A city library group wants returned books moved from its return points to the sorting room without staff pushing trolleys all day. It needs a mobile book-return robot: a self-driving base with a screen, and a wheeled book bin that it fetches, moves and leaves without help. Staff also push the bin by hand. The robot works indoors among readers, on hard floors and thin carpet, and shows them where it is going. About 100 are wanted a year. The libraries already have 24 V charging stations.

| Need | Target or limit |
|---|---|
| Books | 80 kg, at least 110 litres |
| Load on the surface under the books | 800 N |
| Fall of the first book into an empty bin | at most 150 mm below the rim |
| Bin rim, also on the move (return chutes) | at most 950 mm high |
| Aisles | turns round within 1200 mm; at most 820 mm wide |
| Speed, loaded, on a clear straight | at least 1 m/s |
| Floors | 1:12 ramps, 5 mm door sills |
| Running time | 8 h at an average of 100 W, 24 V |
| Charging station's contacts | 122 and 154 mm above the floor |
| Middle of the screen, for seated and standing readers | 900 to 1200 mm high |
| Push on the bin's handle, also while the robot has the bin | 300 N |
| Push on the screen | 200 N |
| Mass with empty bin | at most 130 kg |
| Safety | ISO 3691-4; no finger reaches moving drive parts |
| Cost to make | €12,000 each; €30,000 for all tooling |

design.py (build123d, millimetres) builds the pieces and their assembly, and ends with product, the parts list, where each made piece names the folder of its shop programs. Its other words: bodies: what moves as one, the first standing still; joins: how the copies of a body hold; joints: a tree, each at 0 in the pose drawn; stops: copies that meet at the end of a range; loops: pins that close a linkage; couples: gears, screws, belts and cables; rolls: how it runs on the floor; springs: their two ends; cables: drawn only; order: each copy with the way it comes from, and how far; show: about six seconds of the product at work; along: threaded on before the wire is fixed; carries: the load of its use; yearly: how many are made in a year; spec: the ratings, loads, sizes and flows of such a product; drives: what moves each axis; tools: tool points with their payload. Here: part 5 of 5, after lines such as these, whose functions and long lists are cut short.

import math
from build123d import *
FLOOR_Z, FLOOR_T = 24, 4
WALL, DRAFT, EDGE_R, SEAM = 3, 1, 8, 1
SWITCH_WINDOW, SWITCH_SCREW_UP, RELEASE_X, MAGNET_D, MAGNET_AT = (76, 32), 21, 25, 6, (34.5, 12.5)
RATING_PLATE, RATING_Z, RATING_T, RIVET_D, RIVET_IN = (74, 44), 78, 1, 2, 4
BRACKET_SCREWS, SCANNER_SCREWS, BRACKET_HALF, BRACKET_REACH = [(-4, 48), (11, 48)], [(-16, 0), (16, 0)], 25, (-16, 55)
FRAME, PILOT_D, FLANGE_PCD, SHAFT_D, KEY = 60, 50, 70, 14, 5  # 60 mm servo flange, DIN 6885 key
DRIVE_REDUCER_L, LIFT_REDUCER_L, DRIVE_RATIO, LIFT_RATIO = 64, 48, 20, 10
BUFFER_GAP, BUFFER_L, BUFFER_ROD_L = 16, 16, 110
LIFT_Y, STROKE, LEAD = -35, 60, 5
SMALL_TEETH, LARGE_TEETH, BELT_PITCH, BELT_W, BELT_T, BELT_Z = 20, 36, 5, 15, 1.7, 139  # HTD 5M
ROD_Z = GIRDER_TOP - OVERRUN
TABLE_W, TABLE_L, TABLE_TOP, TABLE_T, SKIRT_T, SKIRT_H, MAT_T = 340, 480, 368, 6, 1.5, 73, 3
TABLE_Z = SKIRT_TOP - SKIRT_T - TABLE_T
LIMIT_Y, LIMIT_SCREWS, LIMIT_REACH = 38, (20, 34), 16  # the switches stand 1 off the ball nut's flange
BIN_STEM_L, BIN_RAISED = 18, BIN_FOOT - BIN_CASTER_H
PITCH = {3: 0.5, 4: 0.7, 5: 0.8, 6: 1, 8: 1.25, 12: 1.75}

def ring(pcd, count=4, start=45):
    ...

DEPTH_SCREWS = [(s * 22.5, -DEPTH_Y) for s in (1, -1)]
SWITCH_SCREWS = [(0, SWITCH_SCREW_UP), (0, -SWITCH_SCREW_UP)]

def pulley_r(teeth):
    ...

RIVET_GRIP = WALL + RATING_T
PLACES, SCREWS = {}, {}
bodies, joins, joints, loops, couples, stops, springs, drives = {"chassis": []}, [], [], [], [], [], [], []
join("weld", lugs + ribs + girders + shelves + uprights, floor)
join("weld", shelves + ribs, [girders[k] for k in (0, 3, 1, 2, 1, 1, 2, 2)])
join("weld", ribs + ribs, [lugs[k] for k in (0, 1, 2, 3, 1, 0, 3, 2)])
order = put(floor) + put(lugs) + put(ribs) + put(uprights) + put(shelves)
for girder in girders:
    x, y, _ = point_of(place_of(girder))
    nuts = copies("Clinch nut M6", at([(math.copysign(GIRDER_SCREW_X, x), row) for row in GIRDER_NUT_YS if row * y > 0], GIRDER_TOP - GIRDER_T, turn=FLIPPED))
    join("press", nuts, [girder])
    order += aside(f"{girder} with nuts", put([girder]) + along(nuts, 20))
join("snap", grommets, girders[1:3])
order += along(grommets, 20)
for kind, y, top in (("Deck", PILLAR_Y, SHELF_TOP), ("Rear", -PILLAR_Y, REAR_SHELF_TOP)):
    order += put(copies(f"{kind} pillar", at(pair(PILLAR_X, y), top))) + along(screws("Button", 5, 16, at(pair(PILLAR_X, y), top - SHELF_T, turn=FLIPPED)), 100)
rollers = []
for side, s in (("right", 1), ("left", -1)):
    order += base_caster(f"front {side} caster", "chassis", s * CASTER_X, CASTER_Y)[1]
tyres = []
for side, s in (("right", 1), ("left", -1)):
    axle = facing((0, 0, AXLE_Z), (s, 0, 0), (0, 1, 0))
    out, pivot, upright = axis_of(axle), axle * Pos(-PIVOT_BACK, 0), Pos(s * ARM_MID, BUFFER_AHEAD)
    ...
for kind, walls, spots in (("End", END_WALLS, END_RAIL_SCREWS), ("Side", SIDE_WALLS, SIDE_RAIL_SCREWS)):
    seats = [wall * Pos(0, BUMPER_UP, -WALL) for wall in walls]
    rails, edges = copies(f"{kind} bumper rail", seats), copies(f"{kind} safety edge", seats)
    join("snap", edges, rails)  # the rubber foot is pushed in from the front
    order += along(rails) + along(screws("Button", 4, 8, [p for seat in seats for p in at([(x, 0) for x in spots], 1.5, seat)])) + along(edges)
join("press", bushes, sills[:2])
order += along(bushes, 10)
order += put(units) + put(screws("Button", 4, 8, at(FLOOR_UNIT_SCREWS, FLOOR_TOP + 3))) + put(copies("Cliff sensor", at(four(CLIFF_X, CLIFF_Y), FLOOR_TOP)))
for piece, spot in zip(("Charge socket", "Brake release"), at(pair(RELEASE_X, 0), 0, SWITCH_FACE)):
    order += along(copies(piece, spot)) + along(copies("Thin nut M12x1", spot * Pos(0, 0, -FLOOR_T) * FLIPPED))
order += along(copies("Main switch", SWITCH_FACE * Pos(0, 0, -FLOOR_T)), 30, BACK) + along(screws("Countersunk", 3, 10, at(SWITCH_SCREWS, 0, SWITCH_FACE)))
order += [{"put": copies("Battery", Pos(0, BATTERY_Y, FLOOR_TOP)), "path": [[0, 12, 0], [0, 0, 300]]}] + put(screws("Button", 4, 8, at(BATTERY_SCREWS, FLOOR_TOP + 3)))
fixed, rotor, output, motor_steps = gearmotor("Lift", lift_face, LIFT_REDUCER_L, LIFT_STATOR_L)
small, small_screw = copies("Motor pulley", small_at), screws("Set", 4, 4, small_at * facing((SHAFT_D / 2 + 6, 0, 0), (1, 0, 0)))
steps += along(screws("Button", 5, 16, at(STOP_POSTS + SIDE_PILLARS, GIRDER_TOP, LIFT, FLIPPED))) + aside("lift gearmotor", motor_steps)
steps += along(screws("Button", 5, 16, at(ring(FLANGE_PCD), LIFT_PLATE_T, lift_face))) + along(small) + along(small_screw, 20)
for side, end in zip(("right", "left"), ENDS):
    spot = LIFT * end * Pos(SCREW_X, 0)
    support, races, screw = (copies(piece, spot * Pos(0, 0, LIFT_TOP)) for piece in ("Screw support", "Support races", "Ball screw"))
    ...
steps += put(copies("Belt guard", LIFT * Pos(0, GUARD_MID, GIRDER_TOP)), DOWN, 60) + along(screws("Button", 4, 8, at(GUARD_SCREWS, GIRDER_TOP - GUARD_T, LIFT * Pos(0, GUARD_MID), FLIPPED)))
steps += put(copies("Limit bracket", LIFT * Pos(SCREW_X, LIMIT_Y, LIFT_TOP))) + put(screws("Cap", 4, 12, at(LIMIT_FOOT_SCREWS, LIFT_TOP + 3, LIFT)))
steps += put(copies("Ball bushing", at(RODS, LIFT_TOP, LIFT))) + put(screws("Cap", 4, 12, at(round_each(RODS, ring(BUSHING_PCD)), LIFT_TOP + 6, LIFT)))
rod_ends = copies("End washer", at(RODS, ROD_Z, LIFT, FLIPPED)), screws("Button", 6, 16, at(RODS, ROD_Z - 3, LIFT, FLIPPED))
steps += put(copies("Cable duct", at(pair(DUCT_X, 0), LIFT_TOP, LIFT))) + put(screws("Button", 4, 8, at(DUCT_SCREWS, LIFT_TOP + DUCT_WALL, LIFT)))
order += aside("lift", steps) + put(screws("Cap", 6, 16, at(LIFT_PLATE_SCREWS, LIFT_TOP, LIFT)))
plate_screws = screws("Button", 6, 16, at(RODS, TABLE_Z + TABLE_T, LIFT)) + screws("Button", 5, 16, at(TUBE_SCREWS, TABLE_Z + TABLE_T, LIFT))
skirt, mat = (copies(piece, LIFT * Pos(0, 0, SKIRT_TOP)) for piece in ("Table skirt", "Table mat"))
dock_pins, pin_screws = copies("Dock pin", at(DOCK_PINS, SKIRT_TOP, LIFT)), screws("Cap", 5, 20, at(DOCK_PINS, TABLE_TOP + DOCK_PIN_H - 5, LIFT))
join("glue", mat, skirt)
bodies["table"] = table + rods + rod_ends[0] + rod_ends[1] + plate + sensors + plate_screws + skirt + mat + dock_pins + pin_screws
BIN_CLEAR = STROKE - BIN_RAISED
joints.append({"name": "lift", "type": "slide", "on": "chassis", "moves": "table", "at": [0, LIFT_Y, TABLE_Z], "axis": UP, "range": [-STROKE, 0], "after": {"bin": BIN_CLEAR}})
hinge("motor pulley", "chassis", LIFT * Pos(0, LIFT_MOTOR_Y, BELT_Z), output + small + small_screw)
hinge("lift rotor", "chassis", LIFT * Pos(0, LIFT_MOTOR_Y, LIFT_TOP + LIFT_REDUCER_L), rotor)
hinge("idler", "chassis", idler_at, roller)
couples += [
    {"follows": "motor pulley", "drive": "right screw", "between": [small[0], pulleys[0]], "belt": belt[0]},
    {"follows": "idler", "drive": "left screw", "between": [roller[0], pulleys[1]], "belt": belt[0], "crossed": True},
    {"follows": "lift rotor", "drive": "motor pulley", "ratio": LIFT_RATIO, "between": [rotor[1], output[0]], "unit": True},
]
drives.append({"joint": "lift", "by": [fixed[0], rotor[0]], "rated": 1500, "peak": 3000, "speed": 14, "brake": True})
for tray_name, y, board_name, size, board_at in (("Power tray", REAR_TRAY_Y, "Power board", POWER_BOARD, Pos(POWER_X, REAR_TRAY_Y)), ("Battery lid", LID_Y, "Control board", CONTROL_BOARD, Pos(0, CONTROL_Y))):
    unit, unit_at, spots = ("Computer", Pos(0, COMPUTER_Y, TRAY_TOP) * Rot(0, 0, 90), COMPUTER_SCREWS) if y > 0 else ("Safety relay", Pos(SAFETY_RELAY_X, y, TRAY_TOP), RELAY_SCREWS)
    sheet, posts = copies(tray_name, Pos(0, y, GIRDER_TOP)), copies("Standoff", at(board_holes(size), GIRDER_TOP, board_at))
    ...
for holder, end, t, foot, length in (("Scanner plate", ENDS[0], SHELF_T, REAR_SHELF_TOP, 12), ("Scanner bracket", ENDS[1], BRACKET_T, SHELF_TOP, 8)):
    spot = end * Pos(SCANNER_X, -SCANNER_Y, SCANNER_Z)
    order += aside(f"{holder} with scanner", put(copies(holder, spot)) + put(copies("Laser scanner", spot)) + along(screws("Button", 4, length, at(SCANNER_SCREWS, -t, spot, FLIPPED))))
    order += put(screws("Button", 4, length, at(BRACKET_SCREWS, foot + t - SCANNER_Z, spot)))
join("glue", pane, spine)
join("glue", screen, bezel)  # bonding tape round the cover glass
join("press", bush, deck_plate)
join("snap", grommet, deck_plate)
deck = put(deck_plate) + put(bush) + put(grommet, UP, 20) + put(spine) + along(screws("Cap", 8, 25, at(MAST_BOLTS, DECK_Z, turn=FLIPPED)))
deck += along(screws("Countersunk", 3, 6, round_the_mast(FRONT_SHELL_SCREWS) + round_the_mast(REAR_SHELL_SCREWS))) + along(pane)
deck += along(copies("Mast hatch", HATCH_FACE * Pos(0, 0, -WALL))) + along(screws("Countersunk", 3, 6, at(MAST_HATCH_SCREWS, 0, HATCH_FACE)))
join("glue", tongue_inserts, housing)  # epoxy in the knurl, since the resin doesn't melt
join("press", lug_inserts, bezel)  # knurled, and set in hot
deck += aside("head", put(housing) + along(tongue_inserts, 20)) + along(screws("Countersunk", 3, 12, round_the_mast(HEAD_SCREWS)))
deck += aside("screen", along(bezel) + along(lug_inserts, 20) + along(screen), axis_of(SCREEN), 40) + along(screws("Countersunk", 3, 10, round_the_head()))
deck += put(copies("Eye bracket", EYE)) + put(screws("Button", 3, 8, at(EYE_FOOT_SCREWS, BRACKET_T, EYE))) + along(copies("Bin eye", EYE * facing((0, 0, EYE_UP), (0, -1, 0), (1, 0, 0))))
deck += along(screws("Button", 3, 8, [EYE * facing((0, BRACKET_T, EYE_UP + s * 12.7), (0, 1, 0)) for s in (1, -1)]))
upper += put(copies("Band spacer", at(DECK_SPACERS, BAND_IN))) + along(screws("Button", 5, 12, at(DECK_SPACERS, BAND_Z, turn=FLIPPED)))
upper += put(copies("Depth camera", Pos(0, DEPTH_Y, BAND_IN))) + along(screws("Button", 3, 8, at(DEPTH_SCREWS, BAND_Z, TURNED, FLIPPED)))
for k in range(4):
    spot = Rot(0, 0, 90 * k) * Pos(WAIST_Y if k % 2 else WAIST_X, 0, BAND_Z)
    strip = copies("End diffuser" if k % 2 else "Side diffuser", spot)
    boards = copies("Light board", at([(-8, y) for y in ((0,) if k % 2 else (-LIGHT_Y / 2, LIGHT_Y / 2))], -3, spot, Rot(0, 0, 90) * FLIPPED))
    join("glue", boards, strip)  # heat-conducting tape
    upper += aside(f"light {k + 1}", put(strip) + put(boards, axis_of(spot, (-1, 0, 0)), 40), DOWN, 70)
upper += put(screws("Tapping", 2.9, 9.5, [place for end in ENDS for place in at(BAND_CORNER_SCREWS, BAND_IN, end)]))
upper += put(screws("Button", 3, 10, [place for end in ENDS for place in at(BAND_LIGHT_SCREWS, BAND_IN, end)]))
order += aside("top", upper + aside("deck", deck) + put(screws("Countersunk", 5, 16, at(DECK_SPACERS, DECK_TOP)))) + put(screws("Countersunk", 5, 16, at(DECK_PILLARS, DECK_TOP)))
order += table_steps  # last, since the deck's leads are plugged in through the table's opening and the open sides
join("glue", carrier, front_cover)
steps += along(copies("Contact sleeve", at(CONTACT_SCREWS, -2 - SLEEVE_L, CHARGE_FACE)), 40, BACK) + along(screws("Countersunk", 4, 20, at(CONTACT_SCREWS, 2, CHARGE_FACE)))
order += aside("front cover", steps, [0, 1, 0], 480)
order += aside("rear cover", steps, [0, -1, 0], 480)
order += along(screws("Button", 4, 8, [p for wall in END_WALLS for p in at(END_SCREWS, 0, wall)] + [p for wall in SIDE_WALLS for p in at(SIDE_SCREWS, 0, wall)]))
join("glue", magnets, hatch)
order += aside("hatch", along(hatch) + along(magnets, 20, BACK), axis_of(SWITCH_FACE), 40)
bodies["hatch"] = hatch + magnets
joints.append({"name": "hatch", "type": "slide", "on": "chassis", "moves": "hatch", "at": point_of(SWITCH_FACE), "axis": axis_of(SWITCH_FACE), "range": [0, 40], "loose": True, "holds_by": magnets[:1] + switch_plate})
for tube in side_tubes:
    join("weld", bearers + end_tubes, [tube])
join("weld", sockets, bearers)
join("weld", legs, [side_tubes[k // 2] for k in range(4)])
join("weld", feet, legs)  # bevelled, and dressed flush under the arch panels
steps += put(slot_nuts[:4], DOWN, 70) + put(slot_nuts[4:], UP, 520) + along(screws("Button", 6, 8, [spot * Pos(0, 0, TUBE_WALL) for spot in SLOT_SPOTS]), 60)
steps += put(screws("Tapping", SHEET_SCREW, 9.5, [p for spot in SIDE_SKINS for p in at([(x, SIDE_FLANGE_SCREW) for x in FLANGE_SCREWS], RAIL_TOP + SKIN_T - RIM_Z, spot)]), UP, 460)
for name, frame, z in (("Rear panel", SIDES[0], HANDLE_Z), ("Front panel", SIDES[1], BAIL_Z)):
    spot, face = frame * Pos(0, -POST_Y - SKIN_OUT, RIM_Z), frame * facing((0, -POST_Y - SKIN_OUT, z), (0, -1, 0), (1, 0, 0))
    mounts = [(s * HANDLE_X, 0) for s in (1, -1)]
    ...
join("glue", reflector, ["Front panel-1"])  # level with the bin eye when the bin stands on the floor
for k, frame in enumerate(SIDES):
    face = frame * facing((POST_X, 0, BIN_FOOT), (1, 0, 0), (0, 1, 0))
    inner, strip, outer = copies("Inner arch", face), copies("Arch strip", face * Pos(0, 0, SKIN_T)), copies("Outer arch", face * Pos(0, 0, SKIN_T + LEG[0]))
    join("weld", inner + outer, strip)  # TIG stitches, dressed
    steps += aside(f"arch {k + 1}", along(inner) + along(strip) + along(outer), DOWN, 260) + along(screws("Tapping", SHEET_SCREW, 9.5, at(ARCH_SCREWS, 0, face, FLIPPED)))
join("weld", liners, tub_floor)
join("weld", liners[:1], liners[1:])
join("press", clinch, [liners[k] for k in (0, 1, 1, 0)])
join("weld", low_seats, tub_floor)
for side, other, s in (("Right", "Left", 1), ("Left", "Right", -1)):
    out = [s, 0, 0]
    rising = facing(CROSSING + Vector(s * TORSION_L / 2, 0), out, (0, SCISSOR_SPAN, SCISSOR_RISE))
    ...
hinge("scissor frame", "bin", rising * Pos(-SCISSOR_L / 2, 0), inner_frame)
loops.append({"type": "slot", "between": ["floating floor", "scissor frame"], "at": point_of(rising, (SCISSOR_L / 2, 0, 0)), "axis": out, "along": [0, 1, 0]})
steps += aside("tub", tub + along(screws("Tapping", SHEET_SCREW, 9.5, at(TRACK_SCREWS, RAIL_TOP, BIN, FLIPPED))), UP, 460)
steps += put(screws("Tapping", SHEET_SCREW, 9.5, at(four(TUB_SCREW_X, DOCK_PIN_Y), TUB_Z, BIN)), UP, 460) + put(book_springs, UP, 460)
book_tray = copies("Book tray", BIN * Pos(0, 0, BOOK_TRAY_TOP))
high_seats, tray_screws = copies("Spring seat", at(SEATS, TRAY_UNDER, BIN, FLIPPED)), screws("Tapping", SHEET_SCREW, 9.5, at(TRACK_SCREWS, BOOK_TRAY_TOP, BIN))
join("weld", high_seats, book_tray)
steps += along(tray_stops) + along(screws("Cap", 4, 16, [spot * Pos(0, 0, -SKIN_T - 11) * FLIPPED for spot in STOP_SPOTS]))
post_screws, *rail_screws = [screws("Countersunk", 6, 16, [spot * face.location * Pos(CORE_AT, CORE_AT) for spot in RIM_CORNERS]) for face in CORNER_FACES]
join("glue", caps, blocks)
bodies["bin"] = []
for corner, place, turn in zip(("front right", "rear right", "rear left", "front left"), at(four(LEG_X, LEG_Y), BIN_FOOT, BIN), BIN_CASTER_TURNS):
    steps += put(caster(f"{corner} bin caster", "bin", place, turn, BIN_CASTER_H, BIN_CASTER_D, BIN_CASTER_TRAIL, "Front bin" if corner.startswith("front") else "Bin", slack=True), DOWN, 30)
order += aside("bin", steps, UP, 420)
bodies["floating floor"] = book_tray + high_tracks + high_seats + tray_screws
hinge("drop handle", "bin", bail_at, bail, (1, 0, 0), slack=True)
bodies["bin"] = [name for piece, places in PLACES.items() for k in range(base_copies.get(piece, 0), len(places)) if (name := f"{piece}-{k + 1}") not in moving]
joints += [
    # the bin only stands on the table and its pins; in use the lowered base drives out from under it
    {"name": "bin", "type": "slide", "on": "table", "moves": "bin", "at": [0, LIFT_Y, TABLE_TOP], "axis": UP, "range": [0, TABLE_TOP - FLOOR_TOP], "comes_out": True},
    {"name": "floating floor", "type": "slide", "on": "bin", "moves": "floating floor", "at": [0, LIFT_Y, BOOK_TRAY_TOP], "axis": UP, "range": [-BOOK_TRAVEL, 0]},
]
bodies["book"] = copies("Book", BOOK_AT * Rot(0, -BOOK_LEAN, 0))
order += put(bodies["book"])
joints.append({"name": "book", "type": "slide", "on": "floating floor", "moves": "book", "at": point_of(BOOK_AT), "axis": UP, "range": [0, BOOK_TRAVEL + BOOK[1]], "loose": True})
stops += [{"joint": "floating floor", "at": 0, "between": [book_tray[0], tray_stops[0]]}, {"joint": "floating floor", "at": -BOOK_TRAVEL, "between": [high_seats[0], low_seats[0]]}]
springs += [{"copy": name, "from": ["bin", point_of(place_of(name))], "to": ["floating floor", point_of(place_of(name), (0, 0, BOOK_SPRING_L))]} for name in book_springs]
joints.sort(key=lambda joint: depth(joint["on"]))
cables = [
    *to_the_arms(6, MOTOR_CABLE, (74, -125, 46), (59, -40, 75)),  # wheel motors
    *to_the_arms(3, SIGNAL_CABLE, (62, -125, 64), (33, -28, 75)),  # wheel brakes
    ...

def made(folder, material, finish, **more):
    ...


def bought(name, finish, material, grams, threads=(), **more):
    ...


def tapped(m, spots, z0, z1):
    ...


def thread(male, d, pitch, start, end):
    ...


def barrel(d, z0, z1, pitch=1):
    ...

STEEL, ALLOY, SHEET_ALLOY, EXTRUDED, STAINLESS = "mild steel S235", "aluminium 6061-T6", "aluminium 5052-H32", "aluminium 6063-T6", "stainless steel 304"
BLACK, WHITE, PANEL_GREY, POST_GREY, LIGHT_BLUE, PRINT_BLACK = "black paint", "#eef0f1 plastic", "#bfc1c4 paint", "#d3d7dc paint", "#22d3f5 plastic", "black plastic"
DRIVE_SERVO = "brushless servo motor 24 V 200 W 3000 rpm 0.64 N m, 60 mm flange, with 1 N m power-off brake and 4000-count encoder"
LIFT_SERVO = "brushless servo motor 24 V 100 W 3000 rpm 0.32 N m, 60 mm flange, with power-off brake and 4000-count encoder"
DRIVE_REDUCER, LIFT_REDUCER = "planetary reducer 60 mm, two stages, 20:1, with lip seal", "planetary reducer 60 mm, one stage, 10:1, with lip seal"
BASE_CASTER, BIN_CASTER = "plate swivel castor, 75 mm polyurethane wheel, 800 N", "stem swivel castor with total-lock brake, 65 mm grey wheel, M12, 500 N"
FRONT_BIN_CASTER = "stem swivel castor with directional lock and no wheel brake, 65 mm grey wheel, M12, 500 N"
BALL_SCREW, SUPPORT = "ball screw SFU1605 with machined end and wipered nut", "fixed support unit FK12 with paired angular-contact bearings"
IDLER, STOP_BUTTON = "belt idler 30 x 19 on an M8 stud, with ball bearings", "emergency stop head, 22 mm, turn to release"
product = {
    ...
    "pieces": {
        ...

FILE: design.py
        "Left track": made("left_track", SHEET_ALLOY, "aluminium"),
        "Bobbin": made("bobbin", "acetal (POM)", "white plastic"),
        "Spring seat": made("spring_seat", EXTRUDED, POST_GREY),
        "Book spring": made("book_spring", "spring steel", "zinc steel"),
        "Tray stop": made("tray_stop", "acetal (POM)", "white plastic"),
        "Drive motor": bought(DRIVE_SERVO, "black paint", "steel", 780),
        "Drive rotor": bought(DRIVE_SERVO, "steel", "steel", 300),
        "Drive brake": bought(DRIVE_SERVO, "dark grey paint", "steel", 320),
        "Drive encoder": bought(DRIVE_SERVO, "black plastic", "PA6", 90),
        "Drive reducer": bought(DRIVE_REDUCER, "steel", "steel", 720, tapped(5, ring(FLANGE_PCD), 0, -12) + tapped(5, ring(FLANGE_PCD), -DRIVE_REDUCER_L, 12 - DRIVE_REDUCER_L)),
        "Drive reducer input": bought(DRIVE_REDUCER, "steel", "steel", 80),
        "Drive reducer output": bought(DRIVE_REDUCER, "steel", "steel", 250),
        "Lift motor": bought(LIFT_SERVO, "black paint", "steel", 560),
        "Lift rotor": bought(LIFT_SERVO, "steel", "steel", 220),
        "Lift brake": bought(LIFT_SERVO, "dark grey paint", "steel", 320),
        "Lift encoder": bought(LIFT_SERVO, "black plastic", "PA6", 90),
        "Lift reducer": bought(LIFT_REDUCER, "steel", "steel", 560, tapped(5, ring(FLANGE_PCD), 0, -12) + tapped(5, ring(FLANGE_PCD), -LIFT_REDUCER_L, 12 - LIFT_REDUCER_L)),
        "Lift reducer input": bought(LIFT_REDUCER, "steel", "steel", 80),
        "Lift reducer output": bought(LIFT_REDUCER, "steel", "steel", 190),
        "Pivot bush": bought("flanged sintered bronze bush 16 x 22 x 18", "bronze", "sintered bronze", 27),
        "Bearing outer ring": {"bought": "BEARING 6004"},
        "Bearing inner ring": {"bought": "BEARING 6004"},
        "Circlip": bought("circlip DIN 472 42 x 1.75", "blackened steel", "spring steel", 6, flexible=True),
        "E-clip": {"bought": "DIN6799 12"},
        "Key": bought("parallel key DIN 6885 A 5 x 5 x 14", "steel", "steel C45", 3),
        "Buffer rod": {"bought": f"ROD M8x{BUFFER_ROD_L}"},
        "Buffer": bought("rubber buffer sleeve 18 x 7.6 x 16", "black rubber", "rubber", 4),
        "Base caster top": bought(BASE_CASTER, "zinc steel", "steel", 210),
        "Base caster fork": bought(BASE_CASTER, "zinc steel", "steel", 230),
        "Base caster wheel": bought(BASE_CASTER, "dark grey plastic", "PA6", 120),
        "Bin caster top": bought(BIN_CASTER, "chrome", "steel", 100, barrel(12, 0, BIN_STEM_L, PITCH[12])),
        "Bin caster fork": bought(BIN_CASTER, "chrome", "steel", 170),
        "Bin caster wheel": bought(BIN_CASTER, "#737b86 plastic", "PA6", 80),
        "Front bin caster top": bought(FRONT_BIN_CASTER, "chrome", "steel", 100, barrel(12, 0, BIN_STEM_L, PITCH[12])),
        "Front bin caster fork": bought(FRONT_BIN_CASTER, "chrome", "steel", 170),
        "Front bin caster wheel": bought(FRONT_BIN_CASTER, "#737b86 plastic", "PA6", 80),
        "Screw support": bought(SUPPORT, "blackened steel", "steel", 200),
        "Support races": bought(SUPPORT, "steel", "steel", 60),
        "Ball screw": bought(BALL_SCREW, "steel", "steel", 205, barrel(12, -10, 0)),
        "Ball nut": bought(BALL_SCREW, "steel", "steel", 190),
        "Motor pulley": bought("timing pulley HTD 5M, 20 teeth, for a 15 mm belt", "aluminium", "aluminium", 30, thread(False, 4, 0.7, [SHAFT_D / 2 + 2.3, 0, 0], [pulley_r(SMALL_TEETH), 0, 0])),
        "Screw pulley": bought("timing pulley HTD 5M, 36 teeth, for a 15 mm belt", "aluminium", "aluminium", 125, thread(False, 4, 0.7, [5, 0, 0], [pulley_r(LARGE_TEETH), 0, 0])),
        "Belt": bought("timing belt HTD 565-5M-15", "black rubber", "rubber", 35),
        "Idler stud": bought(IDLER, "steel", "steel", 30, barrel(8, 15, 35, PITCH[8])),
        "Idler roller": bought(IDLER, "steel", "steel", 70),
        "Ball bushing": bought("flanged linear ball bushing LMF16LUU", "steel", "steel", 200),
        "Guide rod": bought("hardened and ground linear shaft 16 h6, both ends tapped M6", "chrome", "steel", 320, tapped(6, [(0, 0)], 0, -15) + tapped(6, [(0, 0)], ROD_Z - TABLE_Z, ROD_Z - TABLE_Z + 15)),
        "Cable duct": bought("slotted wiring duct 20 x 40 with retaining lips, 420 long", "grey plastic", "PVC", 45),
        "Limit switch": bought("inductive proximity switch M8 x 1, 24 V, 2 mm, senses steel only", "nickel", "brass", 14, barrel(8, 0, -LIMIT_REACH)),
        "Bin switch": bought("inductive proximity switch M12 x 1, 24 V, 4 mm", "nickel", "brass", 22, barrel(12, 0, -9)),
        "Cliff sensor": bought("infrared distance sensor M12 x 1, 24 V, with test input", "nickel", "brass", 25, barrel(12, 0, -FLOOR_T)),
        "Servo driver": bought("brushless servo driver 24 V, 15 A, 30 A peak, CAN, with safe torque off, speed output, brake output, brake-release input and braking resistor", "black paint", "aluminium", 400),
        "Contactor": bought("sealed DC contactor 50 A with mirror contact, coil 24 V 3 W", "black plastic", "PA6", 130),
        "Terminal block": bought("two-pole distribution block 80 A, with two outlets behind 10 A blade fuses", "grey plastic", "PA6", 70),
        "Converter": bought("DC-DC converter, 18 to 36 V in, regulated 24 V 4 A and 12 V 5 A out", "aluminium", "aluminium", 270),
        "Precharge resistor": bought("aluminium-housed resistor 22 ohm 25 W", "aluminium", "aluminium", 20),
        "Safety relay": bought("programmable safety controller 24 V 4 W, with edge inputs, speed monitor, field-select outputs and CAN", "yellow plastic", "PA6", 240),
        "Radio": bought("Wi-Fi client with Ethernet switch, 24 V 6 W", "dark grey paint", "aluminium", 220),
        "Fuse holder": bought("MIDI fuse holder with 40 A fuse", "black plastic", "PA6", 45),
        "Speaker": bought("boxed speaker 4 ohm 3 W", "black plastic", "ABS", 45),
        "Fan": bought("fan 50 x 15, 24 V 1.5 W, with guard", "black plastic", "PA6", 30),
        "Computer": bought("fanless computer 12 V 35 W", "dark grey paint", "aluminium", 1000),
        "Battery": bought("lithium iron phosphate battery 25.6 V 40 Ah, 60 A, with protection board and thermistor", "#2456a8 paint", "steel", 10000),

        "Main switch": bought("rocker main switch 50 A DC", "black plastic", "PA6", 60, tapped(3, SWITCH_SCREWS, 0, -7)),
        "Brake release": bought("latching two-pole push button M12 x 1, 24 V 2 A", "nickel", "brass", 12, barrel(12, 0, -24)),
        "Charge socket": bought("two-pole keyed panel socket M12 x 1, 30 V 5 A, with shrouded contacts", "nickel", "brass", 12, barrel(12, 0, -24)),
        "Laser scanner": bought("safety laser scanner 270 degrees, 24 V 4 W, Ethernet, two switched outputs and four field-select inputs", "black plastic", "PC", 250, tapped(4, SCANNER_SCREWS, 0, 8)),
        "Camera": bought("USB camera in an M12 x 1 barrel, 5 V 1 W", "nickel", "aluminium", 10, barrel(12, 0, -20)),
        "Depth camera": bought("USB stereo depth camera 5 V 3 W", "black plastic", "aluminium", 85, tapped(3, [(x, 0) for x, _ in DEPTH_SCREWS], 0, 7)),
        "Bin eye": bought("retro-reflective photoelectric sensor 24 V", "#1f6fd0 plastic", "ABS", 25, tapped(3, [(0, s * 12.7) for s in (1, -1)], 0, 8)),
        "Reflector": bought("self-adhesive retro-reflective tape 40 x 22", "#d8dade plastic", "PVC", 0.5),
        "Antenna": bought("Wi-Fi blade antenna, M12 x 1 stud", "black plastic", "ABS", 55, barrel(12, 0, -15)),
        "Touch screen": bought("7 inch 4:3 touch display with cover glass, 12 V 5 W", "#15171c plastic", "glass", 380),
        "Stop collar": bought(STOP_BUTTON, "#f2a81d plastic", "PA6", 18, barrel(22, 0, -16)),
        "Stop knob": bought(STOP_BUTTON, "#c8201a plastic", "PA6", 8),
        "Start button": bought("lit push button head, 22 mm", "white plastic", "PC", 12, barrel(22, 0, -16)),
        "Contact block": bought("two-pole contact block with ring nut, for 22 mm heads, 24 V 3 A", "black plastic", "PA6", 30, thread(False, 22, 1, [0, 0, 0], [0, 0, -14])),
        "End safety edge": bought("pressure-sensitive safety edge 20 x 27, 296 long", "black rubber", "rubber", 110),
        "Side safety edge": bought("pressure-sensitive safety edge 20 x 6, 620 long", "black rubber", "rubber", 75),
        "Side slot cover": bought("cover strip for slot 8, 610 long", "black plastic", "PVC", 22),
        "End slot cover": bought("cover strip for slot 8, 570 long", "black plastic", "PVC", 21),
        "Book": bought("paperback book", "#f6e6ea paint", "card", 280, prop=True),
        "Cable bush": bought("slit push-in rubber cable bush 8 x 4", "black rubber", "rubber", 0.3),
        "Long cable bush": bought("push-in rubber cable bush 8 x 6", "black rubber", "rubber", 0.4),
        "Slot nut": bought("sliding nut M6 for slot 8", "zinc steel", "steel", 10, tapped(6, [(0, 0)], -0.3, -6.5)),
        "Magnet": {"bought": f"MAGNET {MAGNET_D}x{WALL}"},
        "Rivet": {"bought": f"RIVET {RIVET_D}x{RIVET_GRIP}", "finish": "aluminium"},
        "Lock nut M4": {"bought": "ISO10511 M4"},
        "Nut M8": {"bought": "ISO4032 M8"},
        "Thin nut M8": {"bought": "ISO4035 M8"},
        "Lock nut M8": {"bought": "ISO7040 M8"},
        "Thin nut M12x1": {"bought": "ISO4035 M12x1"},
        "Girder grommet": bought("oval rubber grommet for a 36 x 76 opening in 3 mm", "black rubber", "rubber", 2.5),
        "Mast grommet": bought("oval rubber grommet for a 60 x 34 opening in 6 mm", "black rubber", "rubber", 3),
        "Wedge-lock washer": bought("wedge-lock washer pair M6, DIN 25201", "zinc steel", "steel", 0.8),
        "Washer M4": {"bought": "ISO7089 M4"},
        "Washer M8": {"bought": "ISO7089 M8"},
        "Lock nut M3": {"bought": "ISO10511 M3"},
        "Insert": {"bought": "INSERT M3x6"},
        "Clinch nut M4": {"bought": "CLINCH M4"},
        "Clinch nut M6": {"bought": "CLINCH M6"},
        "Standoff": {"bought": "STANDOFF M3x8"},
        **{piece: {"bought": size[3], "finish": "blackened steel" if piece.startswith(("Cap", "Set")) else "zinc steel"} for piece, size in SCREWS.items()},
    },
    "bodies": bodies,
    "joins": joins,
    "joints": joints,
    "loops": loops,
    "stops": stops,
    "couples": couples,
    "springs": springs,
    "drives": drives,
    "tools": [{"on": mat[0], "at": [0, LIFT_Y, TABLE_TOP], "payload_kg": 80}],
    "rolls": {"along": [0, 1, 0], "wheels": tyres + rollers},
    "carries": [{"on": book_tray, "newtons": 800}],
    "cables": cables,
    "order": order,
    "show": [
        {"light": True, "seconds": 0.3},
        {"move": {"roll": -500}, "seconds": 1.7},
        {"move": {"lift": BIN_CLEAR - STROKE}, "seconds": 0.7},
        {"move": {"lift": -STROKE, "bin": BIN_CLEAR}, "seconds": 0.4},
        {"move": {"book": 150}, "seconds": 0.4},
        {"move": {"book": 0}, "seconds": 0.4},
        {"move": {"lift": BIN_CLEAR - STROKE, "bin": 0}, "seconds": 0.4},
        {"move": {"lift": 0}, "seconds": 0.7},
        {"move": {"roll": 500}, "seconds": 1.8},
    ],
    "spec": {"grams": 105000, "volts": 24, "watts": 100, "run_hours": 8, "loads": [{"on": "Screen housing-1", "newtons": 200, "way": [0, -1, 0]}, {"on": "Push handle-1", "newtons": 300, "way": [0, 1, 0]}]},
}
